Subject: Framework tender, slope mowers for canal and flood banks

Dear design office,

Our waterways authority cuts grass and light scrub on canal and flood banks where a ride-on machine could roll over. We want a remote-controlled tracked flail mower with a storage rack, so that the operator stays on safe ground. The framework covers 200 machines a year. It is a middle-priced purchase: bids that meet the requirements are then compared on price.

It should cut at least 900 mm wide, with the height set from the remote anywhere from 30 to 150 mm. It must mow at 2.5 km/h on 15 degree banks all day, climb short 45 degree pitches, and reach 4 km/h on the level. Expect wet grass, dust, hidden stones and stumps.

Crews work four hours from any power supply. Any fuel must be diesel, the only one our depots keep, and may be topped up from a can. On-board electrics must be 24 V to suit our workshops.

The rack carries 20 kg of tools through an opening of at least 550 by 600 mm. The whole machine must weigh no more than 500 kg and fit a trailer bed 2,100 mm long and 1,350 mm wide.

If the radio link drops or the stop switch is pressed, travel and the power unit must stop unaided. A person at the machine must also be able to stop the blades within 10 seconds without shutting the machine down. The thrown-object test of EN ISO 4254-12 applies.

We buy spares by open tender for ten years, so belts, bearings and tracks must be catalogue sizes available from several suppliers.

Regards,
Plant Procurement, Waterways Authority

The designer's answer:

**What the bank asks of the tracks**

I take 435 kg for the machine and 20 kg in the rack, so the weight is 455 × 9.81 = 4,460 N. With rolling resistance at a tenth of the load on the ground, a 15 degree bank needs 4,460 × (0.259 + 0.097) = 1,590 N. A 45 degree pitch needs 4,460 × (0.707 + 0.071) = 3,470 N.

The sprocket has ten teeth at 60 mm pitch, which gives a radius of 95.5 mm on the track's cord. Each side therefore needs 76 N·m all day and 166 N·m for short climbs.

**Diesel for the blades, electricity for the tracks**

A battery machine would be quiet. At 5 kW for four hours it needs 20 kWh, and at 35 Wh/kg lead-acid cells would weigh 570 kg, more than the whole machine may. Lithium would fit the mass but not a middle price. So an 8.2 kW air-cooled diesel drives the rotor by belt.

A mechanical drive to the tracks would need two clutches, two brakes and a reverse. Instead, each track gets an 850 W brushless gearmotor, 36:1, with a spring-applied brake. It gives 87 N·m rated and 195 N·m peak, against the 76 and 166 needed. At 3,000 r/min the sprocket turns 83 r/min, or 3 km/h. Field weakening to 5,000 r/min gives 5 km/h.

A 1,800 W generator has its own belt, so it charges with the blades stopped. It gives 1,800 / 28 = 64 A, while both motors at rated output draw 80 A. The two 12 V, 24 Ah batteries supply the difference on climbs.

**Swinging the head without losing the belts**

The rotor must rise while its belts stay tight. Suppose the head were hinged on the front tube, 140 mm below the drive shaft. Raising it 22.5 degrees would then shorten the belt centres from 428 to 376 mm, far more than the 20 mm the bearing slots can take up.

So the head turns on the cross shaft's own line. On the right it turns on a tube around the shaft, on the left on a short trunnion, both in greased bronze bushes. The centres stay at 428 mm throughout. Rotor height runs from 176 to 354 mm, and with flail tips at 155 mm radius the cut is 21 to 199 mm.

A 24 V hydraulic unit and a 2,000 N cylinder lift the head. The cylinder's lever is shortest at the top, 217 mm, giving 434 N·m. The head's pieces add up to about 110 kg, with the centre about 0.37 m out at that height, which needs 110 × 9.81 × 0.37 = 399 N·m. That leaves 9% in hand. A slot in the head's lugs leaves the pin 32 mm free, so the rotor can ride up about 32 × 395 / 246 = 51 mm over rising ground. A check valve holds the load.

**Power to the rotor, and stopping it**

The engine's 21.8 N·m goes through twin B-section belts at 105:143 pitch diameters, then 1:1. The rotor turns at 2,640 r/min, and the tip speed is 276 rad/s × 0.155 m = 43 m/s. The second stage runs outside the head's right end. In the middle it would leave a strip uncut.

A flat jockey pulley tightens the first belts and is the blade clutch. An electromagnetic clutch could work from the remote, but the engine's 65 mm shaft is already filled by three grooves. I accept a hand lever beside the control box. When it is released, a lined shoe presses on the cross pulley with 160 N. I estimate 6 s to standstill. A switch at the lever lets the engine crank only with the blades off.

The rotor is an 89 × 5 mm tube with 20 pairs of hinged Y flails in 42CrMo4, spread over 1,000 mm. A blade of about 0.15 kg at 110 mm pulls 0.15 × 0.11 × 276² = 1.3 kN, so each pair hangs on an M12 bolt in double shear. The rotor is straightened, turned and balanced after welding.

**Keeping stones in**

The hood is 3 mm steel with 6 mm end plates. Twelve hinged steel flaps close the front. Their rubber skirts reach 28 mm from the ground when the tips are at 35 mm. A 33.7 mm tube behind the flaps stops them swinging into the flails. Cut grass leaves below the sill, which stands 74 mm above the ground at that height. Stones would leave there too, so 48 chains of 6 mm wire are welded under it, 21 mm apart. They end about 7 mm above the ground.

**Tracks that ride over stumps**

Each side has two end idlers and two rollers, all on sealed 6204 bearings. The rollers hang in a bogie that rocks 2 degrees each way, which moves each roller 3.5 mm. The beams are 6 mm plates joined by bridges, with tunnels for the track's guide horns. The front idler slides 30 mm back to change a track and 12 mm forward to tension it.

The sprocket's 8 mm key sees 195 / 0.015 = 13 kN at peak. Over 28 × 3 mm that is 155 MPa, which C45 carries, as it yields at about 305 MPa.

**Made 200 times a year**

Press tools for hood or chassis would not pay at 200 a year. Chassis, hood, covers and rack are laser-cut and folded from S235 and DC01, then welded where needed and powder coated. This asks for straight folds and flat developments. Tubes are sawn or bent. Shafts, hubs and wheels are turned, and seats are masked before coating. Skirts are die-cut, since 2,400 are needed. The rear chains are coated with the hood, and their links are worked loose afterwards.

Engine, gearmotors, generator, hydraulics, batteries, drivers, tracks, chains, belts and bearings are bought.

**Cables and hoses clear of belts**

Main battery leads are 35 mm². The plus side passes a fuse, a breaker and a contactor, with loops so that the box cover can be laid aside. Motor cables leave through grommets and run inside the chassis. The pump's cables are tied along the right guard rail, away from the belts. Two hoses loop down to the cylinder with slack for its swing.

**Building and servicing it**

The welded chassis gets wheels, bogies, gearmotors and sprockets first, then clutch and generator. The finished head is hung on its pivots, and the cross shaft goes in from the right. Cylinder, engine and belts follow, then tracks, pump, controls, guard frame and rack.

Engine bolts are reached through holes in the belly plate. Four screws free the rear panel behind the batteries. Rotor belts are tensioned by a jack screw at each bearing.

**Check against the brief**

- Cutting width: met, 1,000 mm.
- Cutting height: range met, 21 to 199 mm, from the remote. The lift's 9% must still cover bush friction and wet grass on the hood; if the sum falls short, it needs a stronger cylinder.
- 15 degrees at 2.5 km/h: met on drive torque, 87 against 76 N·m at 3 km/h. The tracks need 1,590 N × 0.69 m/s = 1.1 kW, or 1.4 kW with gear and motor losses, and the generator gives 1.8 kW. A 65 kg winch would raise the torque needed to 87 N·m, with nothing in hand, so it must be lighter or the gearmotors stronger.
- 45 degree pitches: torque met, 195 against 166 N·m. To be tested are grip, which needs a friction coefficient of about 1, tipping, and the engine's oil feed at that tilt. Wet grass gives rubber tracks well under that, so grip is missed there. A self-locking winch with a line to the bank's top must take the pull, adding mass and price. The mass limit leaves 65 kg for it, and at that limit it pulls up to 520 × 9.81 × 0.778 = 3,970 N. Its mount, its 24 V supply and the anchor are still to be worked out.
- Level speed: met, 5 km/h, which takes 446 N × 1.39 m/s = 0.6 kW of the motors' 1.7 kW.
- Four hours from a power supply: met with one top-up from a can, which the brief allows; consumption is to be tested in grass. The tank holds about 8.5 litres. At full power, 8.2 kW × 0.28 kg/kWh / 0.84 kg/l = 2.7 l/h, it lasts about 3 hours; four need 10.8 litres, so 2.3 litres come from the can. The filler sits under the rack with only about 100 mm above its cap, so no can pours there. Each machine therefore needs a hand pump, not in the model yet, whose 10 mm hose reaches from the can into the filler.
- 24 V: met, two 12 V batteries in series.
- Rack: load of 20 kg to be tested; opening met, 628 × 694 mm.
- Mass: met, about 435 kg without the winch. The pieces add up to 424 kg, a full tank holds 7 kg, and leads and hoses are about 4 kg. It must be weighed.
- Trailer: met, about 1,840 mm long and 1,190 mm wide.
- Stop and radio loss: met for travel and engine by the stop switch. The contactor opens, the track brakes set and the fuel solenoid drops. On radio loss the receiver's fail-safe signal makes the control board's program drop the same contactor and solenoid, which is to be tested. The brakes' hold on a 45 degree pitch is to be tested. The rotor then runs down with the engine, because its brake works only from the lever. Braking the blades at every stop is therefore missed. A magnet fed together with the fuel solenoid must hold the lever in place of its notch. Still to be worked out are its pull against the cable's 420 N, its armature on the lever and its place at the gate.
- Blades stopped within 10 s at the machine: to be tested, 6 s estimated.
- Thrown objects: to be tested. The front is the weakest spot: at the highest cut its skirts end about 285 mm above the ground, higher than the flail tips. The rear under the sill is another. Stones under 15 mm can pass beside the chains' edge-on links, and at the highest cut the chains end about 78 mm above the ground. Wet grass leaves less freely through them. Longer skirts and chains must be worked out before the test.
- Wet grass, dust, stones and stumps: not shown. The fan moves unfiltered air past the bare control board, which needs filters or a sealed case. Behind the head the machine clears about 90 mm; blows from stumps are to be tested.
- Catalogue spares: met for belts (sections B and AX) and ball bearings (62 and UCF series). The track is bought by its size, 150 × 60 × 33, but further suppliers are still to be confirmed. Flails and pivot bushes are our own parts. The bushes are bearings too, so the need is missed there. The pivots have to be worked out afresh round a stocked bush: its bore, its length and its thrust face, where the cheeks now leave 20 mm.
- Price: not costed.

**What the model still lacks**

The model that follows doesn't have the winch, the lever's magnet, the hand pump for fuel, the longer skirts and chains, the board's dust protection or stocked pivot bushes. All but the last hold up its release; the bushes must be settled before we bid.

design.py (build123d, millimetres) builds the pieces and their assembly, and ends with product, the parts list, where each made piece names the folder of its shop programs. Its other words: bodies: what moves as one, the first standing still; joins: how the copies of a body hold; joints: a tree, each at 0 in the pose drawn; stops: copies that meet at the end of a range; loops: pins that close a linkage; couples: gears, screws, belts and cables; rolls: how it runs on the floor; springs: their two ends; cables: drawn only; order: each copy with the way it comes from, and how far; show: about six seconds of the product at work; along: threaded on before the wire is fixed; carries: the load of its use; yearly: how many are made in a year; spec: the ratings, loads, sizes and flows of such a product; drives: what moves each axis; tools: tool points with their payload. Part 1 of 4:

FILE: design.py
"""X to the machine's right, y forward from the rear panel, z up from the ground.
Plates that stand lengthwise are sketched in (y, z), with their thickness along their own Z."""

from functools import cache
from math import asin, atan2, cos, degrees, hypot, pi, radians, sin, tan

from build123d import *


SIDES = (1, -1)  # right, left
CLEAR = {3: 3.4, 4: 4.5, 6: 6.6, 8: 9, 10: 11, 12: 13.5, 20: 21}
HEX = {4: (7, 2.8), 6: (10, 4), 8: (13, 5.3), 10: (16, 6.4), 12: (18, 7.5), 20: (30, 12.5)}  # across flats, head
NUT = {4: (3.2, 5), 6: (5.2, 7), 8: (6.8, 9.2), 10: (8.4, 11.4), 12: (10.8, 14.4), 20: (18, 24)}  # plain, with nylon insert
WELD_NUT = {6: (10, 5), 8: (14, 6.5), 10: (17, 8), 12: (19, 10)}  # DIN 929: across flats, height
PILOT = {6: 8, 8: 10.5, 10: 12.5, 12: 14.8}  # DIN 929: the hole that centres it
THIN_NUT = 4  # ISO 4035, M8
LOCK_WASHER = (8.7, 13.5, 2.5)  # DIN 25201, M8
KEY_W, KEY_H, KEY_SEAT, KEY_WAY = 8, 7, 4, 3.3  # DIN 6885 on 22 to 30 mm shafts
PRESS, BEARING_PRESS = 0.04, 0.006  # a side; outer rings sit in N7 bores, against a shoulder

# Chassis
HALF, SIDE_T, SKIN_T, SHEET_T, PANEL_T = 250, 5, 2, 3, 4
INSIDE = HALF - SIDE_T
BELLY_Z, DECK_Z, BOX_Z, BOX_L = 133, 440, 619, 220
FLOOR_Z = BELLY_Z + SHEET_T
MEMBER_W, MEMBER_H, MEMBER_WALL = 60, 40, 3
MEMBER_Y = (330, 800)
BELLY_L = MEMBER_Y[1] + MEMBER_W / 2
TUBE_A, TUBE_WALL, TUBE_Y, TUBE_Z, TUBE_X = 50, 4, 1030, 215, (-320, 488)
TOWER_Y, TOWER_Z, TOWER_CAP_T = (945, 1090), 416, 10
CHEEK_X, CHEEK_T, OUTER_X = 302, 10, 500
CAP_BOLTS = [(TUBE_Y, TUBE_Z + dz) for dz in (-12, 12)]
PANEL_SCREWS = [(s * 224, z) for s in SIDES for z in (152, 323)]
PANEL_FLANGE = 42
LOW_VENT, FAN_AT, VENT_R = (120, 233), (114, 516), 44
FAN_SCREWS = [(FAN_AT[0] + a * 41.25, FAN_AT[1] + b * 41.25) for a in SIDES for b in SIDES]  # 92 mm fan
COVER_SCREWS, DECK_LIP, COVER_PLAY, WALL_Y = [(s * 110, 457) for s in SIDES], 30, 0.5, 208
BED_Z, BED_L, BED_T, CLIP_SCREWS = 210, 220, 5, [(-205, s * 80) for s in SIDES]
SHIELD_SCREWS = [(923, 286), (932, 321), (560, 262)]

# Tracks
TRACK_X, TRACK_W, BAND_T, LUG_H, HORN_H = 357, 150, 10, 12, 20
TRACK_PITCH, TRACK_LINKS, CORD, BAR_H = 60, 33, 5, 15  # the pitch holds on the steel cord, which lies so far from the inner face
TREAD = BAND_T + LUG_H
WHEEL_R, IDLER_R, WHEEL_W, WHEEL_RECESS, WHEEL_GROOVE, WHEEL_CORE_R = 58, 75, 106, 23, 48, 32
REAR_IDLER, FRONT_IDLER = (217, TREAD + WHEEL_R), (935, TREAD + IDLER_R)
BOGIE_AT, BOGIE_ARM, BOGIE_T, BOGIE_PLAY, BOGIE_SWING = (603, 96), 100, 6, 1, 2
ROLLERS = [(BOGIE_AT[0] + s * BOGIE_ARM, TREAD + WHEEL_R) for s in (-1, 1)]
BEAM_W, BEAM_T, BEAM_Y, BEAM_Z = 134, 6, (198, 980), (53, 128)
BEAM_GAP = BEAM_W - 2 * BEAM_T
BOGIE_W = BEAM_W + 2 * BOGIE_PLAY
BRIDGE_Y, YOKE_Y, YOKE_T, YOKE_PLAY = (360, 817), 848, 5, 1
TUNNEL_W, TUNNEL_Z, TUNNEL_R = WHEEL_GROOVE + 6, BEAM_Z[0] + HORN_H + 3, 5  # the guide horns pass under the bridges even when a stone lifts the track to the beam
TAKE_UP = (-30, 12)  # of the front idler: 58 mm of slack to change the track, 24 mm to tension it
SPACER_D = 28
WHEEL_BEARING = (20, 47, 14)  # 6204
BEARING_OUT = WHEEL_W / 2 - WHEEL_RECESS
BEARING_IN = BEARING_OUT - WHEEL_BEARING[2]
SPACERS = {"bearing": 2 * BEARING_IN, "idler": BEAM_GAP / 2 - BEARING_OUT, "roller": BOGIE_W / 2 - BEARING_OUT, "bogie": BOGIE_W}
SPROCKET_AT, SPROCKET_T, TEETH = (420, 232), 12, 10
SPROCKET_R = TEETH * TRACK_PITCH / (2 * pi) - CORD
HUB_D, HUB_FLANGE_D, HUB_Z, HUB_BOLT_R, HUB_BOLTS = 50, 96, (-26, -12, 17), 38, 5
HUB_HOLES = [(HUB_BOLT_R * cos(2 * pi * k / HUB_BOLTS), HUB_BOLT_R * sin(2 * pi * k / HUB_BOLTS)) for k in range(HUB_BOLTS)]
HUB_X = TRACK_X - SPROCKET_T / 2
MOTOR_D, MOTOR_FLANGE_D, MOTOR_FLANGE_T, MOTOR_BOLT_R, MOTOR_SHAFT_D, SPROCKET_KEY = 116, 176, 12, 76, 30, 36
MOTOR_BOLTS = [(MOTOR_BOLT_R * cos(radians(a)), MOTOR_BOLT_R * sin(radians(a))) for a in (45, 135, 225, 315)]
TRACK_COVER_SCREWS = [(312, 139), (612, 139), (797, 139), (612, 221)]
GILLS, GILL_Y, GILL_Z, GILL_PITCH = 23, 382, 168, 16.7

# Engine and belts
CRANK_AT, CRANK_D, CRANK_X = (672, 370), 25, (102, 167)
FEET = [(a * 60, b * 80) for a in SIDES for b in SIDES]  # tapped; their bolts go in from below
FOOT_T, FOOT_TAP = 26, 23
B_BELT, A_BELT, GROOVE_ANGLE, GROOVE_PITCH = (16.1, 11), (12.7, 8), 34, 19  # ISO 4183 grooves for small pulleys; belts of sections B and A, as they sit in them
FIRST_X, SECOND_X, GENERATOR_BELT_X = 155, 589, 114  # middles of the belt stages
RIM_W, RECESS = 44, 12
ENGINE_PULLEY_R, CROSS_PULLEY_R, ROTOR_PULLEY_R, GENERATOR_PULLEY_R = 56, 75, 66, 35
GENERATOR_AT, GENERATOR_X, GENERATOR_PLATE_T, GENERATOR_TAKE_UP = (876, 300), 86, 12, (-19, 25)  # back to fit the belt, forward to tension it
GENERATOR_BOLTS = [(GENERATOR_AT[0] + a * 30, GENERATOR_AT[1] + b * 50) for a in SIDES for b in SIDES]
GENERATOR_BEARING, GENERATOR_SEATS = (17, 40, 12), (-155, -16)  # 6203
WASHER_D, WASHER_T = 40, 5

# Blade clutch: of the lever's 40 mm of cable, 20 lift the jockey and take up 24 mm of belt; the rest load the spring pot to 420 N.
# That gives 155 N in the slack run and 740 N of pull for the engine's 414; the belts may grow 2% before the cable needs adjusting.
# Let go, the arm rocks back and its shoe presses on the cross pulley with 160 N, which stops the rotor in about 6 s.
JOCKEY_AT, JOCKEY_R, ARM_AT, ARM_SWING, ARM_X, ARM_T, ARM_HUB_L, PIN_D = (850, 295), 70, (960, 272), 20, 184, 8, 48, 16
ARM_HUB_D, ARM_BORE, ARM_BUSH_L, CRANK_T = 30, 20, 20, 6
PULL_RISE, CABLE_ARM, SPRING_ARM, SPRING_ANGLE, SPRING_FOOT, KEEPER_AT = 35, 58, 65, 70, (772, 372), (746, 440)
SPRING_D, SPRING_WIRE, SPRING_HOOK = 22, 2.5, 15  # from each eye to the coil
SHOE_ANGLE, SHOE_W, SHOE_T, LINING_T = -105, 30, 6, 5  # where it meets the cross pulley
POT_D, POT_L, POT_STUD, POT_REACH, ADJUSTER_L, NIPPLE_REACH, SPRING_EYE = 32, 120, 14, 55, 40, 7, 6.6
CRANK_FACE = ARM_X + ARM_HUB_L - CRANK_T - 2
SPRING_X, POT_X, SHEATH_X, SHEATH_HOLE = CRANK_FACE + CRANK_T / 2, CRANK_FACE - NIPPLE_REACH, 200, 12
GATE_X, GATE_Y, GATE_Z, GATE_T, GATE_W = 365, (95, 246), 522, 4, 48
GATE_BOLTS = [(344, 150), (344, 228)]
LEVER_AT, LEVER_LEAN, LEVER_L, LEVER_W, LEVER_T, LEVER_BOSS, LEVER_EYE = (201, 465), 43, 225, 16, 6, 34, 45
LEVER_RANGE, NOTCH, COLLAR_T, LEVER_PIN_D, LEVER_SPRING = (-55, 1), 5, 20, 16, (2.5, 23.5, 24)  # spring: wire, outside, fitted
LEVER_SLIDE = NOTCH + 2.5  # the slot leaves the lever room to rock as it leaves its notch
LEVER_X = GATE_X - GATE_T - COLLAR_T - LEVER_T
WIRE_X, WIRE_Z = LEVER_X + LEVER_T + NIPPLE_REACH, 503  # on the notch's side, so that the cable's pull rocks the lever into it
SWITCH_AT, SWITCH_L = (LEVER_X - 2, 215.5, 484), 50  # its face senses the lever at the front stop

# Head
PIVOT_AT, ROTOR_AT = (1020, 355), (1415, 190)
CENTRES = hypot(ROTOR_AT[0] - PIVOT_AT[0], ROTOR_AT[1] - PIVOT_AT[1])
SLOPE = degrees(atan2(ROTOR_AT[1] - PIVOT_AT[1], ROTOR_AT[0] - PIVOT_AT[0]))
LIFT_RANGE = (-2, 22.5)  # the ends of the cylinder's stroke: cutting height 20 to 200
HOOD_HALF, HOOD_T, END_T = 507, 3, 6
END_X = HOOD_HALF + END_T
HOOD = [(1165, 76), (1165, 255), (1325, 415), (1460, 415), (1566, 359), (1621, 261), (1682, 258)]  # the last fold roofs the flaps' hinge
LIP_AT, LIP_RISE, LIP_L = (1596, 305.5), 14, 94
SILL_W, SILL_H, SILL_Z = 30, 50, 99
CHAIN_D, CHAIN_W, CHAIN_STEP, CHAIN_X = 6, 20, 18.5, [21 * (k - 23.5) for k in range(48)]  # these close the rear under the sill
HEAD_ARM_X, HEAD_ARM_T, FLANGE_T = 323, 10, 10
FLANGE_X = HEAD_ARM_X + HEAD_ARM_T
FLANGE_BOLTS = [(-46, 40), (-54, 2), (20, 52), (80, 46), (80, -20)]
SHAFT_TUBE_D, SHAFT_TUBE_BORE, JOURNAL_D = 70, 54, 68
BUSH_D, BUSH_FLANGE_D, BUSH_FLANGE_T = 76, 88, 10
TUBE_SHOULDER = OUTER_X - BUSH_FLANGE_T - 1  # keeps the outer bush in its bracket
SHAFT_D, SHAFT_BODY_D, ROTOR_JOURNAL_D = 30, 35, 35
TUBE_BEARING = (30, 62, 16)  # 6206
UCF206, UCF207 = (30, 108, 83, 13, 10), (35, 117, 92, 15, 12)  # bore, square, hole centres, flange, bolt
BACK_X, BACK_T, GUARD_X, GUARD_R, GRILLE_R = 531, 4, 625, (86, 100), (52, 62)
GUARD_POSTS, GUARD_BOSSES = [(197, 0), (304, 0)], [(255, 55), (230, -45)]
PULLEY_X = SECOND_X - RIM_W / 2
SHAFT_END = PULLEY_X + RIM_W - RECESS - 1
SHAFT_STEPS = (CRANK_X[0] + 3, FIRST_X + RIM_W / 2 - RECESS, CHEEK_X, BACK_X - TUBE_BEARING[2], SHAFT_END)
SKID_BOLTS, SKID_T, RUNNER_W = [(1216, 102), (1594, 106)], 6, 50
END_TOOLING_HOLE = (1270, 88)  # with the flap bar's vent, holds an end plate while its edges are broken; behind the skid
RUNNER, RUNNER_R = [(1212, 68), (1264, 24), (1476, 24), (1570, 71)], 90  # its upper face
RIB_T = 6
RIB_X = HEAD_ARM_X + (HEAD_ARM_T - RIB_T) / 2  # in line with the arms
FLAP_AT, FLAP_ROD_D, FLAP_W, FLAP_L, FLAP_T, FLAP_BAYS = (1668, 240), 12, 80, 128, 2.5, (2, 8, 2)
FLAPS, FLAP_PITCH, FLAP_FACE = sum(FLAP_BAYS), 2 * RIB_X / FLAP_BAYS[1], FLAP_ROD_D / 2 + 0.5 + FLAP_T
SKIRT_T, SKIRT_HOLE, SKIRT_DROP, SKIRT_BOLTS = 8, 8, (42, 212), [(s * 22, -60) for s in SIDES]  # rubber from each flap to below the flails' tips
FLAP_ROD_X, ROD_NUT = (-END_X - 17, END_X - 2), (19, 9.5)  # screwed into a DIN 928 nut on the right end plate, drawn taut by a nut at the left
FLAP_BAR_AT, FLAP_BAR = (1626, 150), (33.7, 4)  # stops the flaps 20 degrees back and takes the tracks' push on a stump
BELT_TAKE_UP = (-28, 20)  # of the rotor's bearings: 51 mm of slack to fit the belts, 37 mm to tension them
PAD_T, PAD_Y, PAD_H, T_SLOT, T_BOLT, ENTRY = 6, (-103, 91), 140, (14, 23), (22, 8, 40), (-18, 22)  # DIN 650 slot; DIN 787 bolt: square, head, length
BEARING_X = END_X + PAD_T
JACK_BLOCK, JACK_L = (24, 17, 10), 70
JACK_X, JACK_Y = BEARING_X + JACK_BLOCK[1] / 2, ROTOR_AT[0] + BELT_TAKE_UP[0] - UCF207[1] / 2 - JACK_BLOCK[2] - 2
NIPPLE_Z = BUSH_FLANGE_T / 2

# Rotor
CUT_W, ROTOR_D, ROTOR_WALL, ROTOR_HALF, STUB_D, STUB_X, DISC_T = 1000, 89, 5, 490, 40, 400, 10
DISC_X, PLUG_D, PLUG_ANGLES = STUB_X + 6, 10, (45, 135, 225, 315)  # plug welds through the tube into the discs
DISC_D, STUB_SHOULDER = ROTOR_D - 2 * ROTOR_WALL - 0.4, ROTOR_HALF + DISC_T + 3  # the shoulders stand clear of the bearings, whose set screws place the rotor
STUB_STOCK = 1  # a side, on the seats until the rotor is welded
FLAIL_ROWS = (0, 2, 1, 3, 0, 2, 3, 2, 1, 0, 1, 3, 0, 1, 2, 3, 2, 3, 0, 1)  # quarter turns; forces and couples cancel
FLAIL_R, TIP_R, FLAIL_PITCH = 72, 155, 49.5
BLADE_T, BLADE_W, BLADE_BEND, BLADE_BEND_R, BEVEL, BEVEL_L, EDGE_LAND = 5, 40, 45, 13, 30, 24, 0.5
BLADE_SPREAD = (CUT_W - (len(FLAIL_ROWS) - 1) * FLAIL_PITCH) / 2
LUG_T, LUG_GAP, SLEEVE_D = 6, 12, 17

# Lift
RAM_BASE, RAM_TIP, RAM_EYE_W, RAM_LUG_T, RAM_D, RAM_ROD_D, RAM_BARREL_L = (852, 111), (1112, 108), 24, 8, 42, 20, 195
RAM_L = hypot(RAM_TIP[0] - RAM_BASE[0], RAM_TIP[1] - RAM_BASE[1])
RAM_RISE = degrees(atan2(RAM_TIP[1] - RAM_BASE[1], RAM_TIP[0] - RAM_BASE[0]))
RAM_FORK, RAM_PORTS, FLOAT = RAM_EYE_W / 2 + 1, (40, 175), 32  # the slot in the head's lugs lets the skids ride 70 mm up
CLIP = (12, 23, 1.3)  # DIN 6799: groove, outside, thickness
PUMP_AT, PUMP_D, PUMP_SEAT_Z, PUMP_BOLTS = (135, 1020, 520), 100, 464, (-25, 25)
POST_FOOT_Z = TOWER_Z + TOWER_CAP_T
POST_BOLTS = [(296, 985), (296, 1055)]

# Guard frame
PIPE_D, PIPE_WALL, PIPE_BEND, COPE_BACK, COPE_PLAY = 25, 2, 65, 6, 0.3  # the play takes up the rails' rise
HOOP_X, HOOP_Y, HOOP_Z, HOOP_FEET = 287, (-25, 972), 733, (442, 505)
RAIL_X, RAIL_Z, RAIL_SPLAY = 430, (535, 563), 135
RAIL_L = hypot(HOOP_Y[1] - HOOP_Y[0], RAIL_Z[1] - RAIL_Z[0])
RAIL_RISE = degrees(atan2(RAIL_Z[1] - RAIL_Z[0], HOOP_Y[1] - HOOP_Y[0]))
CROSS_BAR_Y, BRACE_Y = 890, 575
BRACE_DROP = HOOP_Z - RAIL_Z[0] - (BRACE_Y - HOOP_Y[0]) * tan(radians(RAIL_RISE))
BRACE_L, BRACE_RISE = hypot(RAIL_X - HOOP_X, BRACE_DROP) - COPE_PLAY, atan2(BRACE_DROP, RAIL_X - HOOP_X)
BUMPER_AT, BUMPER_D, BUMPER_L, EAR_BOLT = (-107, 464), 32, 516, (39, 378)
BRACKET_T = 5
TAB_X = HOOP_X - PIPE_D / 2 - BRACKET_T
POST_X = TAB_X - BRACKET_T
TAB_BOLT = (1005, 532)
HOOP_PATH = [(0, HOOP_FEET[0]), (0, HOOP_Z), (HOOP_Y[1] - HOOP_Y[0], HOOP_Z), (HOOP_Y[1] - HOOP_Y[0], HOOP_FEET[1])]
RAIL_SKEW = atan2(RAIL_SPLAY, RAIL_X - HOOP_X)
RAIL_PATH = [(COPE_BACK * cos(RAIL_SKEW), COPE_BACK * sin(RAIL_SKEW)), (RAIL_X - HOOP_X, RAIL_SPLAY), (RAIL_X - HOOP_X, RAIL_L), (COPE_BACK, RAIL_L)]

# Rack
RACK_W, RACK_L, RACK_Y, RACK_Z, RACK_H, RIM_H, WALL_T = 660, 726, 608, 822, 208, 38, 1.5
WALL_W, WALL_L, WALL_FOOT, WALL_LIP = RACK_W - 2 * SKIN_T, RACK_L - 2 * SKIN_T, 5, 14
SLOT_ROWS, SLOT_PITCH, SLOT_H, SLOT_Z = 8, 18, 10, 118
END_SLOTS, SIDE_SLOTS = (115, 161), (123, 172)  # length, pitch of the four columns
RIM_SCREW_Z, CORNER_SCREW = 18, (RACK_L / 2 - 22, 101)
TOOLING_HOLES = [(s * 250, RIM_SCREW_Z) for s in SIDES]  # hold an end wall while its edges are broken; behind the tray's rim
RACK_POST_Y, RACK_POST_W, RACK_POST_H, RACK_BOLT_X = (425, 936), 40, 98, 275

BATTERY, BATTERY_Y, STRAP_FOOT_X, BATTERY_Z = (166, 175, 125), 112, 195, FLOOR_Z + SKIN_T
BATTERY_PLAY, STRAP_W, CUSHION_T, CUSHION_SQUEEZE = 3, 50, 10, 3  # cases vary by 2 mm
BREAKER_AT, BREAKER, STOP_AT = (-190, 510), (36, 32, 82), (17, 65)
BREAKER_SCREWS = [(BREAKER_AT[0], BREAKER_AT[1] + dz) for dz in (-10, 10)]
BREAKER_POST, GUARD_OUT, GUARD_DROP = 13, 42, 18
BREAKER_WIRES = [(BREAKER_AT[0], BREAKER_AT[1] + dz) for dz in (-29, 29)]
ANTENNA_AT = (190, 545)
DRIVERS, DRIVER_HOLES = [(128, 60), (128, 158)], [(a * 74, b * 28) for a in SIDES for b in SIDES]
BOARD_AT, BOARD, BOARD_LIFT = (-80, 152), (150, 100, 1.6), 10
BOARD_HOLES = [(x, s * 45) for x in (-70, 0, 70) for s in SIDES]
PLUGS = {"supply": (-54, -42), "stop": (-20, -42), "right driver": (20, -42), "left driver": (50, -42),
         "contactor": (-48, 42), "lever": (-20, 42), "lift": (17, 42), "engine": (42, 42), "fan": (58, 42), "receiver": (-68, 22)}
BLOCK_AT, BLOCK_HOLES = (-70, 50), [(-56, 0), (56, 0)]
RECEIVER_AT, RECEIVER_HOLES = (-205, 160), [(0, -34), (0, 34)]
RELAY_AT, RELAY_HOLES = (-212, 70), [(0, -25), (0, 25)]
CONTACTOR_AT, CONTACTOR_HOLES = (-90, 370), [(-36, 0), (36, 0)]
REGULATOR_AT, REGULATOR_HOLES = (110, 385), [(-58, 0), (58, 0)]  # outside the box, where its heat can leave
FUSE_AT, FUSE_HOLES = (-175, 385), [(-22, 0), (22, 0)]
EARTH_AT, EARTH_HOLES = (146, 344), [(-54, 0), (54, 0)]
POLE_AT, POLE_H, POLE_TAP, LUG_THICK = (60, -68), 8, 11, 3
POLES = [(s * (BATTERY[0] / 2 + 0.1) + e * POLE_AT[0], BATTERY_Y + POLE_AT[1]) for s in SIDES for e in SIDES]  # minus first, plus last
POLE_Z = BATTERY_Z + BATTERY[2] + POLE_H
TIES_Y, TIED = (320, 520, 720), [(-16.5, 0, 4), (-13, -7.5, 2.5)]  # the pump's two cables, beside the right rail
GROMMET_D, DECK_GROMMETS, WALL_GROMMETS = 40, [(-160, 50), (20, 50), (20, 105), (20, 160)], [(-30, 305), (30, 305), (-90, 295), (100, 295), (165, 295)]


# ---------------------------------------------------------------- sketches and places

def outline(points, plane=Plane.XY):
    """A face through corners (u, v) or (u, v, radius)."""
    corners, turns, edges = [Vector(*p[:2]) for p in points], [], []
    for k, (here, p) in enumerate(zip(corners, points)):
        back, on = ((corners[j % len(points)] - here).normalized() for j in (k - 1, k + 1))
        r, half = p[2] if len(p) > 2 else 0, radians(back.get_angle(on)) / 2
        turns.append([here + way * (r / tan(half)) for way in (back, on)] + [here + (back + on).normalized() * (r / sin(half) - r)] if r else [here] * 3)
    for (a, b, middle), following in zip(turns, turns[1:] + turns[:1]):
        if (a - b).length > 1e-6:
            edges.append(Edge.make_three_point_arc(a, middle, b))
        if (b - following[0]).length > 1e-6:
            edges.append(Edge.make_line(b, following[0]))
    face = Face(Wire(edges))
    return plane * (face if face.normal_at().Z > 0 else -face)


def folded(points, t, plane=Plane.XY, r=None):
    """The section of a bent sheet: one face runs through points, the metal lies to its left, r is the inside radius."""
    r = r or (t if t < 6 else t + 2)
    ways = [(Vector(*b) - Vector(*a)).normalized() for a, b in zip(points, points[1:])]
    near, far = [], []
    for p, a, b in zip(points, ways[:1] + ways, ways + ways[-1:]):
        turn, mitre = a.cross(b).Z, (a + b) * (t / (1 + a.dot(b)))
        radii = (0, 0) if abs(turn) < 1e-9 else (r + t, r) if turn > 0 else (r, r + t)
        near.append((*p, radii[0]))
        far.append((p[0] - mitre.Y, p[1] + mitre.X, radii[1]))
    return outline(near + far[::-1], plane)


def turned(section):
    """A half section (radius, z), ready to revolve about Z."""
    return outline(section, Plane.XZ)


def ring(bore, outside, length, edge=0.5):
    """The half section of a sleeve with broken outer edges."""
    r = outside / 2
    return [(bore / 2, 0), (r - edge, 0), (r, edge), (r, length - edge), (r - edge, length), (bore / 2, length)]


def holes(points, d, plane=Plane.XY, depth=2000):
    with Locations(*[plane.location * Pos(*p) for p in points]):
        Hole(d / 2, depth)


def keyway(bore):
    return outline([(0, -KEY_W / 2), (bore / 2 + KEY_WAY, -KEY_W / 2), (bore / 2 + KEY_WAY, KEY_W / 2), (0, KEY_W / 2)])


def key_seat(d, middle, length):
    with BuildSketch(Plane.YZ.offset(d / 2 - KEY_SEAT)) as seat:
        with Locations((0, middle)):
            SlotOverall(length, KEY_W, rotation=90)
    return seat.sketch


def grille(at, r, rings, bars):
    """Concentric slots, crossed by bars at the given angles."""
    pitch = r / (rings + 0.3)
    with BuildSketch() as slots:
        with Locations(at):
            for k in range(rings):
                Circle(r - k * pitch)
                Circle(r - (k + 0.5) * pitch, mode=Mode.SUBTRACT)
            for angle in bars:
                Rectangle(3 * r, 6, rotation=angle, mode=Mode.SUBTRACT)
    return slots.sketch


def wrap(wheels):
    """A closed band round wheels (u, v, radius), anticlockwise; a negative radius presses on its back."""
    spans = []
    for (u, v, r), (u2, v2, r2) in zip(wheels, wheels[1:] + wheels[:1]):
        heading = atan2(v2 - v, u2 - u) - asin((r2 - r) / hypot(u2 - u, v2 - v))
        out = Vector(sin(heading), -cos(heading))
        spans.append((Vector(u, v) + out * r, Vector(u2, v2) + out * r2))
    edges = []
    for (a, b), (c, _) in zip(spans, spans[1:] + spans[:1]):
        edges += [Edge.make_line(a, b), Edge.make_tangent_arc(b, b - a, c)]
    return Wire(edges)


def on_band(path, at):
    """A plane on a band: X across it, Y along it, Z outward."""
    way = path.tangent_at(at % 1)
    return Plane(path.position_at(at % 1), x_dir=(0, 0, -1), z_dir=(way.Y, -way.X, 0))


def band_section(path, points):
    """A band's section (across, outward) at the start of its path."""
    start = on_band(path, 0)
    return outline(points, Plane(start.origin, x_dir=start.x_dir, z_dir=-start.y_dir))


def vee(r, middle, belt):
    """A pulley groove's corners, in rising z."""
    depth = belt[1] + 3.5
    top, root = belt[0] / 2, belt[0] / 2 - depth * tan(radians(GROOVE_ANGLE / 2))
    return [(r, middle - top), (r - depth, middle - root), (r - depth, middle + root), (r, middle + top)]


def across(x, y=0, z=0, way=1):
    """A place whose Z lies across the machine, to the right or (way = -1) to the left, with Y up."""
    return Location(Plane((x, y, z), x_dir=(0, way, 0), z_dir=(way, 0, 0)))


def outward(side, x, y=0, z=0):
    return across(side * x, y, z, side)


def inward(side, x, y=0, z=0):
    return across(side * x, y, z, -side)


def flank(side, x, t, y=0, z=0):
    """The place of a lengthwise plate whose inner face is x from the middle."""
    return across(x if side > 0 else -x - t, y, z)


def facing(x, y, z, way=-1):
    """A place whose Z points to the rear or (way = 1) to the front, with Y up."""
    return Location(Plane((x, y, z), x_dir=(-way, 0, 0), z_dir=(0, way, 0)))


def shifted(at, points):
    return [(at[0] + u, at[1] + v) for u, v in points]


def square(centres):
    return [(a * centres / 2, b * centres / 2) for a in SIDES for b in SIDES]


def polar(at, r, angle):
    return at[0] + r * cos(radians(angle)), at[1] + r * sin(radians(angle))


def inset(points, t):
    """The corners of a line that runs t to the right of the one given."""
    ways = [(Vector(*b) - Vector(*a)).normalized() for a, b in zip(points, points[1:])]
    mitres = [(a + b) * (t / (1 + a.dot(b))) for a, b in zip(ways[:1] + ways, ways + ways[-1:])]
    return [(p[0] + m.Y, p[1] - m.X) for p, m in zip(points, mitres)]


def on_lever(along):
    return LEVER_AT[0] - along * sin(radians(LEVER_LEAN)), LEVER_AT[1] + along * cos(radians(LEVER_LEAN))


def on_rail(y, x=0, z=0):
    """A point beside the straight of the right rail."""
    return RAIL_X + x, y, RAIL_Z[0] + (y - HOOP_Y[0]) * tan(radians(RAIL_RISE)) + z


def slots(points, d, travel):
    """Cuts slots in which a bolt of hole size d moves along u, from travel[0] to travel[1]."""
    with Locations(*[(u + sum(travel) / 2, v) for u, v in points]):
        SlotOverall(d + travel[1] - travel[0], d, mode=Mode.SUBTRACT)


BOTTOM = (Align.CENTER, Align.CENTER, Align.MIN)
TOP = (Align.CENTER, Align.CENTER, Align.MAX)


# ---------------------------------------------------------------- chassis

def side_plate(side):
    rear = SKIN_T + 2 * SIDE_T
    with BuildPart() as plate:
        with BuildSketch():
            add(outline([(rear, BELLY_Z), (960, BELLY_Z, 40), (TOWER_Y[1], 175, 20), (TOWER_Y[1], TOWER_Z), (TOWER_Y[0], TOWER_Z), (TOWER_Y[0], 336, 5),
                         (916, 336, 8), (905, 302, 10), (880, 276, 10), (560, 276, 20), (425, 415, 20), (400, DECK_Z, 15), (rear, DECK_Z)]))
            add(grille(LOW_VENT, VENT_R, 3, (0, 90)), mode=Mode.SUBTRACT)
            with Locations((TUBE_Y, TUBE_Z)):
                RectangleRounded(TUBE_A + 0.2, TUBE_A + 0.2, 6, mode=Mode.SUBTRACT)
        extrude(amount=SIDE_T)
        extrude(folded([(30, SIDE_T), (SKIN_T, SIDE_T), (SKIN_T, SIDE_T - PANEL_FLANGE)], SIDE_T, Plane.XZ.offset(-BELLY_Z)), amount=BELLY_Z - DECK_Z + 10)
        holes([SPROCKET_AT], MOTOR_D + 0.6)
        holes(shifted(SPROCKET_AT, MOTOR_BOLTS), CLEAR[10])
        holes([EAR_BOLT], PILOT[10])
        holes([(z, x - INSIDE) for x, z in PANEL_SCREWS if x > 0], PILOT[8], Plane.YZ, 10)
        if side > 0:
            holes([PIVOT_AT], 40)
            holes(shifted(PIVOT_AT, square(UCF206[2])), CLEAR[10])
            holes(SHIELD_SCREWS, PILOT[8])
        else:
            mirror(about=Plane.XY, mode=Mode.REPLACE)
    return plate.part


def make_right_side_plate():
    return side_plate(1)


def make_left_side_plate():
    return side_plate(-1)


def make_belly_plate():
    tongue, notch = HALF - PANEL_FLANGE - 1, SKIN_T + 2 * SIDE_T + 1
    half = [(tongue, SKIN_T + 0.5), (tongue, notch), (INSIDE, notch), (INSIDE, BELLY_L)]
    with BuildPart() as plate:
        extrude(outline(half + [(-x, y) for x, y in half[::-1]]), amount=SHEET_T)
        holes([(s * STRAP_FOOT_X, BATTERY_Y) for s in SIDES], CLEAR[6])
        holes(shifted((0, CRANK_AT[0]), FEET), 28)  # for the socket on the engine's bolts
        holes([(s * 150, 500) for s in SIDES], 30)  # drains
    return plate.part


WALL_SCREWS = shifted(CONTACTOR_AT, CONTACTOR_HOLES) + shifted(FUSE_AT, FUSE_HOLES) + shifted(EARTH_AT, EARTH_HOLES)


def make_bulkhead():
    with BuildPart() as wall:
        extrude(outline([(-INSIDE, FLOOR_Z), (INSIDE, FLOOR_Z), (INSIDE, DECK_Z - PANEL_T), (-INSIDE, DECK_Z - PANEL_T)]), amount=PANEL_T)
        holes(WALL_GROMMETS, GROMMET_D)
        holes(WALL_SCREWS + shifted(REGULATOR_AT, REGULATOR_HOLES), 4)
    return wall.part


DECK_SCREWS = [p for at, pattern in [*((at, DRIVER_HOLES) for at in DRIVERS), (BLOCK_AT, BLOCK_HOLES), (RECEIVER_AT, RECEIVER_HOLES), (RELAY_AT, RELAY_HOLES)] for p in shifted(at, pattern)]


def make_deck():  # carries the controls
    rear, front = SKIN_T + COVER_PLAY, BOX_L - SKIN_T - COVER_PLAY
    with BuildPart() as deck:
        extrude(folded([(rear, DECK_LIP), (rear, -PANEL_T), (front, -PANEL_T), (front, DECK_LIP)], PANEL_T, Plane.YZ), amount=INSIDE, both=True)
        holes(DECK_GROMMETS, GROMMET_D)
        holes(DECK_SCREWS, 4)
        holes(shifted(BOARD_AT, BOARD_HOLES), 3)
        holes([(x, z - DECK_Z) for x, z in COVER_SCREWS], PILOT[6], Plane.XZ)
    return deck.part


def make_engine_bed():
    drop = FLOOR_Z - BED_Z
    with BuildPart() as bed:
        extrude(folded([(BED_L / 2, drop), (BED_L / 2, 0), (-BED_L / 2, 0), (-BED_L / 2, drop)], BED_T, Plane.YZ), amount=INSIDE, both=True)
        holes(FEET, CLEAR[10])
        holes(CLIP_SCREWS, 4)
    return bed.part


def box_tube(w, h, wall, length):
    with BuildPart() as tube:
        with BuildSketch(Plane.YZ):
            RectangleRounded(w, h, 2 * wall)
            RectangleRounded(w - 2 * wall, h - 2 * wall, wall, mode=Mode.SUBTRACT)
        extrude(amount=length / 2, both=True)
    return tube.part


CROSS_MEMBER = (MEMBER_W, MEMBER_H, MEMBER_WALL, 2 * TRACK_X - BEAM_W)
FRONT_TUBE = (TUBE_A, TUBE_A, TUBE_WALL, TUBE_X[1] - TUBE_X[0])
SILL = (SILL_W, SILL_H, 4, 2 * END_X)


def make_cross_member():
    return box_tube(*CROSS_MEMBER)


def make_front_tube():
    return box_tube(*FRONT_TUBE)


def make_tube_cap():
    with BuildPart() as cap:
        with BuildSketch():
            RectangleRounded(TUBE_A + 12, TUBE_A + 12, 6)
        extrude(amount=OUTER_X - TUBE_X[1])
        holes([(y - TUBE_Y, z - TUBE_Z) for y, z in CAP_BOLTS], 10)
    return cap.part


def make_pivot_cheek():
    rear, front, seat = TUBE_Y - TUBE_A / 2 - 0.2, TUBE_Y + TUBE_A / 2 + 0.2, TUBE_Z + TUBE_A / 2
    with BuildPart() as cheek:
        extrude(outline([(TOWER_Y[0], TOWER_Z), (TOWER_Y[0], 285, 20), (rear - 14, TUBE_Z), (rear, TUBE_Z), (rear, seat, 5), (front, seat, 5), (front, TUBE_Z),
                         (front + 14, TUBE_Z), (TOWER_Y[1], 260, 20), (TOWER_Y[1], TOWER_Z)]), amount=CHEEK_T)
        holes([PIVOT_AT], BUSH_D)
    return cheek.part


def make_tower_cap():
    width, length = CHEEK_X + CHEEK_T - INSIDE, TOWER_Y[1] - TOWER_Y[0]
    with BuildPart() as cap:
        with BuildSketch():
            RectangleRounded(width, length, 3, align=(Align.MIN, Align.CENTER))
        extrude(amount=TOWER_CAP_T)
        holes([(x - INSIDE, y - sum(TOWER_Y) / 2) for x, y in POST_BOLTS], 10)
    return cap.part


def make_outer_bracket():
    y, z = PIVOT_AT
    with BuildPart() as bracket:
        extrude(outline([(TUBE_Y - 45, 182, 10), (TUBE_Y + 45, 182, 10), (y + 72, z - 50, 100), (y + 72, z + 78, 71), (y - 72, z + 78, 71), (y - 72, z - 50, 100)]), amount=CHEEK_T)
        holes([PIVOT_AT], BUSH_D)
        holes(CAP_BOLTS, CLEAR[10])
    return bracket.part


def make_generator_plate():  # spans from the engine bed to the front tube, stiff enough to ring above the crank's 60 Hz; slots tension the belt
    (y, z), bed = GENERATOR_AT, CRANK_AT[0] + BED_L / 2
    tube, under = TUBE_Y - TUBE_A / 2, TUBE_Z - TUBE_A / 2
    with BuildPart() as plate:
        with BuildSketch():
            add(outline([(bed, FLOOR_Z + 6), (BELLY_L, FLOOR_Z + 6, 60), (TUBE_Y + 17, under - 22, 8), (TUBE_Y + 17, under), (tube, under, 5), (tube, TUBE_Z + 17),
                         (y + 68, 262, 20), (y + 68, z + 68, 12), (y - 68, z + 68, 12), (y - 68, 225, 20), (bed, BED_Z - 2 * BED_T)]))
            slots(GENERATOR_BOLTS, CLEAR[8], GENERATOR_TAKE_UP)
        extrude(amount=GENERATOR_PLATE_T)
        holes([GENERATOR_AT], 2 * GENERATOR_PULLEY_R + 2)
    return plate.part


def make_base_lug():
    y, z = RAM_BASE
    with BuildPart() as lug:
        extrude(outline([(BELLY_L, z - 18), (y + 20, z - 18, 17), (y + 20, z + 18, 17), (BELLY_L, z + 18)]), amount=RAM_LUG_T)
        holes([RAM_BASE], PIN_D + 0.2)
    return lug.part


def make_belt_shield():
    with BuildPart() as shield:
        extrude(outline([(430, 427, 3), (430, 380, 12), (358, 376, 3), (400, 326, 5), (500, 326, 20), (545, 240, 10), (876, 238, 5), (942, 291, 5), (942, 363, 3)]), amount=SKIN_T)
        holes(SHIELD_SCREWS, CLEAR[8])
        holes([(404, 351)], 22)
        holes([(450, 406), (500, 401)], 6.6)
    return shield.part


# ---------------------------------------------------------------- tracks

def beam_plate(outer):
    (rear, front), (low, high) = BEAM_Y, BEAM_Z
    rise = BOGIE_ARM * sin(radians(BOGIE_SWING))
    with BuildPart() as plate:
        with BuildSketch():
            add(outline([(rear, low, 30), (front, low, 20), (front, high, 15), (rear, high, 30)]))
            for y, z in TRACK_COVER_SCREWS if outer else []:  # tabs for the cover
                add(outline([(y - 15, high), (y + 15, high), (y + 15, z + 14, 10), (y - 15, z + 14, 10)]))
            for y in [] if outer else MEMBER_Y:  # ears close the cross members, which are welded all round
                add(outline([(y - MEMBER_W, high), (y + MEMBER_W, high), (y + 42, BELLY_Z + 10, 10), (y - 42, BELLY_Z + 10, 10)]))
            with Locations(*ROLLERS):
                SlotOverall(SPACER_D + 2 * rise + 0.2, SPACER_D + 3, rotation=90, mode=Mode.SUBTRACT)
            slots([FRONT_IDLER], CLEAR[20], TAKE_UP)
        extrude(amount=BEAM_T)
        holes([REAR_IDLER], CLEAR[20])
        holes([BOGIE_AT], SPACER_D + 0.4)
        if outer:
            holes(TRACK_COVER_SCREWS, PILOT[8])
    return plate.part


def make_outer_beam_plate():
    return beam_plate(True)


def make_inner_beam_plate():
    return beam_plate(False)


def make_beam_bridge():  # open on top for the spanners; the front one takes the jack screw
    low, high, foot = BEAM_Z[0] + 3, BEAM_Z[1], 46
    with BuildPart() as bridge:
        extrude(folded([(-foot, low), (0, low), (0, high)], BEAM_T, Plane.YZ), amount=BEAM_GAP / 2, both=True)
        with BuildSketch(Plane.XZ):
            RectangleRounded(TUNNEL_W, TUNNEL_Z, TUNNEL_R, align=(Align.CENTER, Align.MIN))
        extrude(amount=foot, mode=Mode.SUBTRACT)
        holes([(0, FRONT_IDLER[1])], PILOT[12], Plane.XZ)
    return bridge.part


def make_idler_yoke():  # hangs on the idler's spacers, outside what its bolt clamps
    reach, half = FRONT_IDLER[0] - YOKE_Y, BEAM_GAP / 2 - YOKE_PLAY
    with BuildPart() as yoke:
        extrude(folded([(-half, reach + 26), (-half, 0), (half, 0), (half, reach + 26)], YOKE_T), amount=25, both=True)
        holes([(reach, 0)], SPACER_D + 0.5, Plane.YZ)
    return yoke.part


def make_bogie_plate():
    drop = ROLLERS[0][1] - BOGIE_AT[1]
    half = [(BOGIE_ARM + 23, drop - 22, 21), (BOGIE_ARM + 23, drop + 18, 21), (25, 23, 40)]
    with BuildPart() as plate:
        extrude(outline(half + [(-y, z, r) for y, z, r in half[::-1]]), amount=BOGIE_T)
        holes([(0, 0), (-BOGIE_ARM, drop), (BOGIE_ARM, drop)], CLEAR[20])
    return plate.part


def wheel_section(r):
    """Two dished treads that straddle the guide horns, with a bearing seat under each."""
    w, seat = WHEEL_W / 2, WHEEL_BEARING[1] / 2 - BEARING_PRESS
    half = [(WHEEL_CORE_R, WHEEL_GROOVE / 2), (r, WHEEL_GROOVE / 2), (r, w - 1), (r - 1, w), (r - 5, w), (r - 8, BEARING_OUT + 3), (r - 11, BEARING_OUT),
            (seat + 1, BEARING_OUT), (seat, BEARING_OUT - 1), (seat, BEARING_IN), (seat - 3, BEARING_IN)]
    return half + [(x, -z) for x, z in half[::-1]]


def revolved(section):
    with BuildPart() as piece:
        revolve(turned(section), Axis.Z)
    return piece.part


def make_track_wheel():
    return revolved(wheel_section(WHEEL_R))


def make_front_idler():
    return revolved(wheel_section(IDLER_R))


def spacer_section(use):
    return ring(CLEAR[20], SPACER_D, SPACERS[use])


def make_bearing_spacer():
    return revolved(spacer_section("bearing"))


def make_rear_spacer():
    return revolved(spacer_section("idler"))


def make_front_spacer():
    return revolved(spacer_section("idler"))


def make_roller_spacer():
    return revolved(spacer_section("roller"))


def make_bogie_sleeve():
    return revolved(spacer_section("bogie"))


def make_sprocket():  # the gullets' flanks are nearly parallel, so that the pull doesn't lift the drive bars out
    root = SPROCKET_R - BAR_H - 2
    with BuildPart() as sprocket:
        with BuildSketch() as teeth:
            Circle(SPROCKET_R)
            with PolarLocations(0, TEETH, 90):
                add(outline([(root, -10.5, 6), (SPROCKET_R + 2, -12.5), (SPROCKET_R + 2, 12.5), (root, 10.5, 6)]), mode=Mode.SUBTRACT)
            fillet(teeth.vertices().filter_by(lambda v: abs(v.Y) > 0.1 and hypot(v.X, v.Y) > SPROCKET_R - 0.1), 2)
        extrude(amount=SPROCKET_T)
        Hole(HUB_D / 2 + 0.15)
        with PolarLocations(HUB_BOLT_R, HUB_BOLTS):
            Hole(CLEAR[8] / 2)
    return sprocket.part


def hub_section():
    (back, flange, nose), bore, r = HUB_Z, MOTOR_SHAFT_D / 2, HUB_D / 2
    return [(bore + 0.5, back), (r - 1, back), (r, back + 1), (r, flange), (HUB_FLANGE_D / 2, flange), (HUB_FLANGE_D / 2, 0), (r, 0), (r, nose - 1), (r - 1, nose),
            (bore + 0.5, nose), (bore, nose - 0.5), (bore, back + 0.5)]


def make_sprocket_hub():
    with BuildPart() as hub:
        revolve(turned(hub_section()), Axis.Z)
        extrude(keyway(MOTOR_SHAFT_D), amount=50, both=True, mode=Mode.SUBTRACT)
        with PolarLocations(HUB_BOLT_R, HUB_BOLTS):
            Hole(4)
    return hub.part


def make_end_washer():
    with BuildPart() as washer:
        Cylinder(WASHER_D / 2, WASHER_T, align=BOTTOM)
        Hole(CLEAR[8] / 2)
    return washer.part


def make_track_cover():
    with BuildPart() as cover:
        with BuildSketch():
            add(outline([(257, 122, 8), (982, 122, 3), (982, 151, 3), (400, 315, 50), (231, 166, 25)]))
            with BuildLine(mode=Mode.PRIVATE) as gill:
                ThreePointArc((-2, -10), (2, 0), (-2, 10))
            with Locations(*[(GILL_Y + k * GILL_PITCH, GILL_Z) for k in range(GILLS)]):
                SlotArc(gill.edge(), 5, mode=Mode.SUBTRACT)
            slots(TRACK_COVER_SCREWS, CLEAR[8], (0, 12))
        extrude(amount=SKIN_T)
        with Locations(SPROCKET_AT):
            Hole(22)
            with PolarLocations(HUB_BOLT_R, HUB_BOLTS):
                Hole(3.3)
    return cover.part


def make_track():
    cord = wrap([(*at, r + CORD) for at, r in ((REAR_IDLER, WHEEL_R), (FRONT_IDLER, IDLER_R), (SPROCKET_AT, SPROCKET_R))])
    first, w = cord.param_at_point((SPROCKET_AT[0], SPROCKET_AT[1] + SPROCKET_R + CORD)), TRACK_W / 2
    link = lambda k: on_band(cord, first + k / TRACK_LINKS).location * Pos(0, 0, -CORD)
    foot = [(4, 24), (22, 22), (40, 13), (58, 15), (w - 1, 20)]
    crown = [(8, 17), (20, 15), (38, 6), (56, 8), (w - 7, 12)]
    with BuildPart(mode=Mode.PRIVATE) as lug:
        loft([outline(half + [(x, -y) for x, y in half[::-1]], Plane.XY.offset(z)) for half, z in ((foot, BAND_T - 5), (crown, TREAD - 0.1))], ruled=True)
    with BuildPart(mode=Mode.PRIVATE) as core:  # steel insert: drive bar between two guide horns
        for x in (-21, 8):
            extrude(outline([(-15, 2), (15, 2), (6, -HORN_H), (-6, -HORN_H)], Plane.YZ.offset(x)), amount=13)
        extrude(outline([(-11, 2), (11, 2), (6, -BAR_H), (-6, -BAR_H)], Plane.YZ), amount=8, both=True)
    with BuildPart() as track:
        sweep(band_section(cord, [(-w, -CORD), (w, -CORD), (w, BAND_T - CORD), (-w, BAND_T - CORD)]), cord, is_frenet=False)
        with Locations(*[link(k) for k in range(TRACK_LINKS)]):
            add(core.part)
        with Locations(*[link(k + s / 4) * Rot(0, 0, 90 - 90 * s) for k in range(TRACK_LINKS) for s in SIDES]):
            add(lug.part)
        split(bisect_by=Plane.XZ, keep=Keep.BOTTOM)
    return track.part


# ---------------------------------------------------------------- belt drive

def pulley_section(r, bore, start, grooves, end, hub=None):
    """z runs from the middle of the twin grooves; the outer face is recessed."""
    floor, b = end - RECESS, bore / 2
    back = [(hub - 2, start), (hub, start + 2), (hub, -RIM_W / 2), (r - 1, -RIM_W / 2), (r, 1 - RIM_W / 2)] if hub else [(r - 1, start), (r, start + 1)]
    return [(b + 0.5, start), *back, *(p for middle, belt in grooves for p in vee(r, middle, belt)), (r, end - 1), (r - 1, end),
            (r - 17, end), (r - 22, floor), (b + 0.5, floor), (b, floor - 0.5), (b, start + 0.5)]


TWIN = [(s * GROOVE_PITCH / 2, B_BELT) for s in (-1, 1)]
PULLEYS = {
    "engine": (ENGINE_PULLEY_R, CRANK_D, CRANK_X[0] - FIRST_X, [(GENERATOR_BELT_X - FIRST_X, A_BELT), *TWIN], CRANK_X[1] + 1 + RECESS - FIRST_X),
    "cross": (CROSS_PULLEY_R, CRANK_D, SHAFT_STEPS[0] - 1 - FIRST_X, TWIN, RIM_W / 2, 40),
    "rotor": (ROTOR_PULLEY_R, SHAFT_D, -RIM_W / 2, TWIN, RIM_W / 2),
}


def pulley(which):
    with BuildPart() as piece:
        revolve(turned(pulley_section(*PULLEYS[which])), Axis.Z)
        extrude(keyway(PULLEYS[which][1]), amount=80, both=True, mode=Mode.SUBTRACT)
    return piece.part


def make_engine_pulley():
    return pulley("engine")


def make_cross_pulley():
    return pulley("cross")


def make_rotor_pulley():
    return pulley("rotor")


END_TAP, END_DRILL, LONG_KEY, SHORT_KEY = 22, 28, 40, 22  # M8 in the shaft ends
INNER_KEY_X, OUTER_KEY_X, SPROCKET_KEY_X = 135, PULLEY_X + 16, HUB_X - 5


def end_hole(z, way, d=8, tapped=END_TAP, drilled=END_DRILL):
    """A tapped blind hole's corners, from the drill's point to its mouth at z; way points into the metal."""
    core = {8: 3.4, 10: 4.25}[d]
    return [(0, z + way * (drilled + 0.6 * core)), (core, z + way * drilled), (core, z + way * tapped), (d / 2, z + way * tapped), (d / 2, z)]


def cross_shaft_section():
    a, b, c, d, e = SHAFT_STEPS
    r1, r2, r3 = CRANK_D / 2 - 0.01, SHAFT_D / 2, SHAFT_BODY_D / 2
    return [*end_hole(a, 1), (r1 - 1, a), (r1, a + 1), (r1, b), (r2 - 1, b), (r2, b + 1), (r2, c), (r3, c), (r3, d), (r2, d), (r2, e - 1), (r2 - 1, e), *end_hole(e, -1)[::-1]]


def make_cross_shaft():
    with BuildPart() as shaft:
        revolve(turned(cross_shaft_section()), Axis.Z)
        extrude(key_seat(CRANK_D, INNER_KEY_X, LONG_KEY), amount=10, mode=Mode.SUBTRACT)
        extrude(key_seat(SHAFT_D, OUTER_KEY_X, SHORT_KEY), amount=10, mode=Mode.SUBTRACT)
    return shaft.part


PULLEY_SPACER = ring(SHAFT_D + 0.2, 38, PULLEY_X - BACK_X)

def make_pulley_spacer():
    return revolved(PULLEY_SPACER)


def shaft_tube_section():
    bore, r, j, seat, collar = SHAFT_TUBE_BORE / 2, SHAFT_TUBE_D / 2, JOURNAL_D / 2 - 0.05, TUBE_BEARING[1] / 2 - BEARING_PRESS, FLANGE_X + FLANGE_T
    return [(bore, CHEEK_X), (j - 1, CHEEK_X), (j, CHEEK_X + 1), (j, collar), (r, collar), (r, TUBE_SHOULDER), (j, TUBE_SHOULDER), (j, BACK_X - 1), (j - 1, BACK_X),
            (seat + 0.5, BACK_X), (seat, BACK_X - 0.5), (seat, SHAFT_STEPS[3]), (bore, SHAFT_STEPS[3])]


def make_shaft_tube():
    return revolved(shaft_tube_section())


TRUNNION = ring(SHAFT_TUBE_BORE, JOURNAL_D - 0.1, FLANGE_X + FLANGE_T + 8 - CHEEK_X, 1)


def make_trunnion():  # the head's left pivot
    return revolved(TRUNNION)


def make_pivot_flange():
    with BuildPart() as flange:
        extrude(outline([(-70, -44, 30), (98, -44, 12), (98, 68, 12), (-70, 68, 25)]), amount=FLANGE_T)
        Hole(JOURNAL_D / 2 + 0.1)
        holes(FLANGE_BOLTS, CLEAR[10])
    return flange.part


def bush_section():
    bore, r, flange = JOURNAL_D / 2 + 0.05, (BUSH_D + 2 * PRESS) / 2, BUSH_FLANGE_D / 2
    return [(bore, -CHEEK_T), (r - 0.5, -CHEEK_T), (r, 0.5 - CHEEK_T), (r, 0), (flange, 0), (flange, BUSH_FLANGE_T - 0.5), (flange - 0.5, BUSH_FLANGE_T),
            (bore + 1, BUSH_FLANGE_T), (bore, BUSH_FLANGE_T - 1)]


def make_pivot_bush():  # greased through a nipple in its flange
    with BuildPart() as bush:
        revolve(turned(bush_section()), Axis.Z)
        holes([(0, NIPPLE_Z)], 6, Plane.YZ.offset(BUSH_FLANGE_D / 2), 12)
    return bush.part


def v_belt(wheels, belt):
    path, (top, deep) = wrap(wheels), belt
    root = top / 2 - deep * tan(radians(GROOVE_ANGLE / 2))
    with BuildPart() as band:
        sweep(band_section(path, [(-top / 2, 0), (-root, -deep), (root, -deep), (top / 2, 0)]), path, is_frenet=False)
    return band.part


def make_engine_belt():
    return v_belt([(*CRANK_AT, ENGINE_PULLEY_R), (*JOCKEY_AT, -JOCKEY_R), (*PIVOT_AT, CROSS_PULLEY_R)], B_BELT)


def make_rotor_belt():
    return v_belt([(*PIVOT_AT, ROTOR_PULLEY_R), (*ROTOR_AT, ROTOR_PULLEY_R)], B_BELT)


def make_generator_belt():
    return v_belt([(*CRANK_AT, ENGINE_PULLEY_R), (*GENERATOR_AT, GENERATOR_PULLEY_R)], A_BELT)


# ---------------------------------------------------------------- blade clutch

ARM_CABLE, ARM_SPRING = polar(ARM_AT, CABLE_ARM, 270 - PULL_RISE), polar(ARM_AT, SPRING_ARM, SPRING_ANGLE)
POT_AT = polar(ARM_CABLE, POT_REACH, 180 - PULL_RISE)
# The face of the brake lining, Y toward the pulley, turned back from where it bears by the arm's swing.
SHOE = Pos(*ARM_AT) * Rot(0, 0, -ARM_SWING) * Pos(*ARM_AT).inverse() * Pos(*polar(PIVOT_AT, CROSS_PULLEY_R, SHOE_ANGLE)) * Rot(0, 0, SHOE_ANGLE + 90)
SHOE_X = FIRST_X - RIM_W / 2


def rocker(bosses, t):
    """Adds a plate whose edge is wrapped round the hub and the other bosses (u, v, radius), anticlockwise."""
    extrude(Face(wrap(bosses)), amount=t, dir=(0, 0, 1))
    holes([ARM_AT], ARM_HUB_D + 0.4)


def make_clutch_arm():  # its tail stays clear of the front tube as the belts grow
    shoe = tuple((SHOE * Pos(0, -LINING_T - SHOE_T / 2)).position)[:2]
    with BuildPart() as arm:
        rocker([(*JOCKEY_AT, 20), (*ARM_AT, 26), (*shoe, SHOE_W / 2 + 2), (*ARM_AT, 26)], ARM_T)
        holes([JOCKEY_AT], CLEAR[12])
    return arm.part


def make_clutch_crank():  # on the hub's other end: the cable pulls below, the return spring above
    with BuildPart() as crank:
        rocker([(*ARM_CABLE, 11), (*ARM_AT, 26), (*ARM_SPRING, 9), (*ARM_AT, 26)], CRANK_T)
        holes([ARM_CABLE], 6)
        holes([ARM_SPRING], SPRING_EYE)
    return crank.part


def make_brake_shoe():
    with BuildPart() as shoe:
        Box(SHOE_W, ARM_X - SHOE_X, SHOE_T, align=(Align.CENTER, Align.MIN, Align.MIN))
    return shoe.part


def make_brake_lining():
    with BuildPart() as lining:
        Box(SHOE_W, RIM_W, LINING_T, align=(Align.CENTER, Align.MIN, Align.MIN))
    return lining.part


def make_arm_hub():
    return revolved(ring(ARM_BORE, ARM_HUB_D, ARM_HUB_L))


def pin_section(grip, head_d, head_l):
    """A headed pin: the head stands on z = 0, an E-clip sits beyond the grip."""
    r, groove = PIN_D / 2 - 0.025, CLIP[0] / 2
    far = -grip - CLIP[2] - 0.1
    return [(0, far - 4), (r - 1, far - 4), (r, far - 3), (r, far), (groove, far), (groove, -grip), (r, -grip), (r, 0), (head_d / 2, 0), (head_d / 2, head_l - 0.5), (head_d / 2 - 0.5, head_l), (0, head_l)]


STUD_X = ARM_X + ARM_HUB_L + 0.3
CLUTCH_STUD = (STUD_X - ARM_X + 0.3, 28, INSIDE - STUD_X)
RAM_PIN = (2 * (RAM_FORK + RAM_LUG_T) + 0.5, 22, 4)


def make_clutch_stud():
    return revolved(pin_section(*CLUTCH_STUD))


def make_ram_pin():
    return revolved(pin_section(*RAM_PIN))


def make_cable_bracket():  # guides the clutch cable, and reaches over the belts to keep them in their grooves when slack
    with BuildPart() as bracket:
        extrude(folded([(INSIDE, 235), (INSIDE, KEEPER_AT[1]), (SHOE_X, KEEPER_AT[1])], BRACKET_T, Plane.XZ), amount=15, both=True)
        holes([(SHEATH_X, 0)], SHEATH_HOLE)
    return bracket.part


def make_pot_tab():
    with BuildPart() as tab:
        extrude(outline([(INSIDE - POT_X, -15), (INSIDE - POT_X, 15), (-14, 15, 8), (-14, -15, 8)]), amount=CRANK_T)
        Hole(CLEAR[8] / 2)
    return tab.part


def make_spring_tab():
    root, back = INSIDE - BRACKET_T - SPRING_X, KEEPER_AT[0] - SPRING_FOOT[0] - 12
    with BuildPart() as tab:
        extrude(outline([(root, back), (root, SPRING_HOOK, 2), (-root, SPRING_HOOK, 2), (-root, -12, 10), (root - 8, back)]), amount=GATE_T)
        Hole(SPRING_EYE / 2)
    return tab.part


SPRING_SPAN = hypot(ARM_SPRING[0] - SPRING_FOOT[0], ARM_SPRING[1] - SPRING_FOOT[1])
SPRING_RISE = degrees(atan2(ARM_SPRING[1] - SPRING_FOOT[1], ARM_SPRING[0] - SPRING_FOOT[0]))
SPRING_L = round(SPRING_SPAN - 2 * SPRING_HOOK, 1)


def make_return_spring():  # pulls the jockey off the belts and sets the brake
    with BuildPart() as spring:
        Cylinder(SPRING_D / 2, SPRING_L, align=BOTTOM)
        Hole(SPRING_D / 2 - SPRING_WIRE)
    return spring.part


def make_lever_spring():  # presses the lever into its notch
    wire, outside, fitted = LEVER_SPRING
    return sleeve(outside - 2 * wire, outside, fitted)


LEVER_SLEEVE, LEVER_COLLAR = ring(CLEAR[10], LEVER_PIN_D, LEVER_T + LEVER_SPRING[2]), ring(CLEAR[10], LEVER_BOSS, COLLAR_T)


def make_lever_sleeve():
    return revolved(LEVER_SLEEVE)


def make_lever_collar():
    return revolved(LEVER_COLLAR)


def gate_edge(turn, way):
    """Where the lever's front (way = 1) or rear edge meets the gate's flange, with the lever turned so far."""
    lean = radians(LEVER_LEAN + turn)
    return way * max(way * (LEVER_AT[0] - (z - LEVER_AT[1]) * tan(lean)) + LEVER_W / 2 / cos(lean) + 0.05 for z in (GATE_Z, GATE_Z - GATE_T))


def make_lever_gate():
    rear, catch, front = gate_edge(LEVER_RANGE[1], -1), gate_edge(0, 1), gate_edge(LEVER_RANGE[0], 1)
    inner, lane, seat = LEVER_X - LEVER_SLIDE - 0.05, LEVER_X + LEVER_T - NOTCH + 0.5, LEVER_X + LEVER_T + 0.5
    with BuildPart() as gate:
        extrude(folded([(GATE_X - GATE_W, DECK_Z), (GATE_X, DECK_Z), (GATE_X, GATE_Z), (GATE_X - GATE_W, GATE_Z)], GATE_T, Plane.XZ.offset(-GATE_Y[1])), amount=GATE_Y[1] - GATE_Y[0])
        # The slot's ends are the stops; the notch at its rear holds the blades engaged.
        extrude(outline([(inner, rear), (seat, rear), (seat, catch), (lane, catch), (lane, front), (inner, front)], Plane.XY.offset(GATE_Z)), amount=-GATE_T, mode=Mode.SUBTRACT)
        holes([LEVER_AT], CLEAR[10], Plane.YZ)
        holes([(122, 474)], 4.5, Plane.YZ)
        holes(GATE_BOLTS, CLEAR[8], Plane.XY.offset(DECK_Z), 10)
    return gate.part
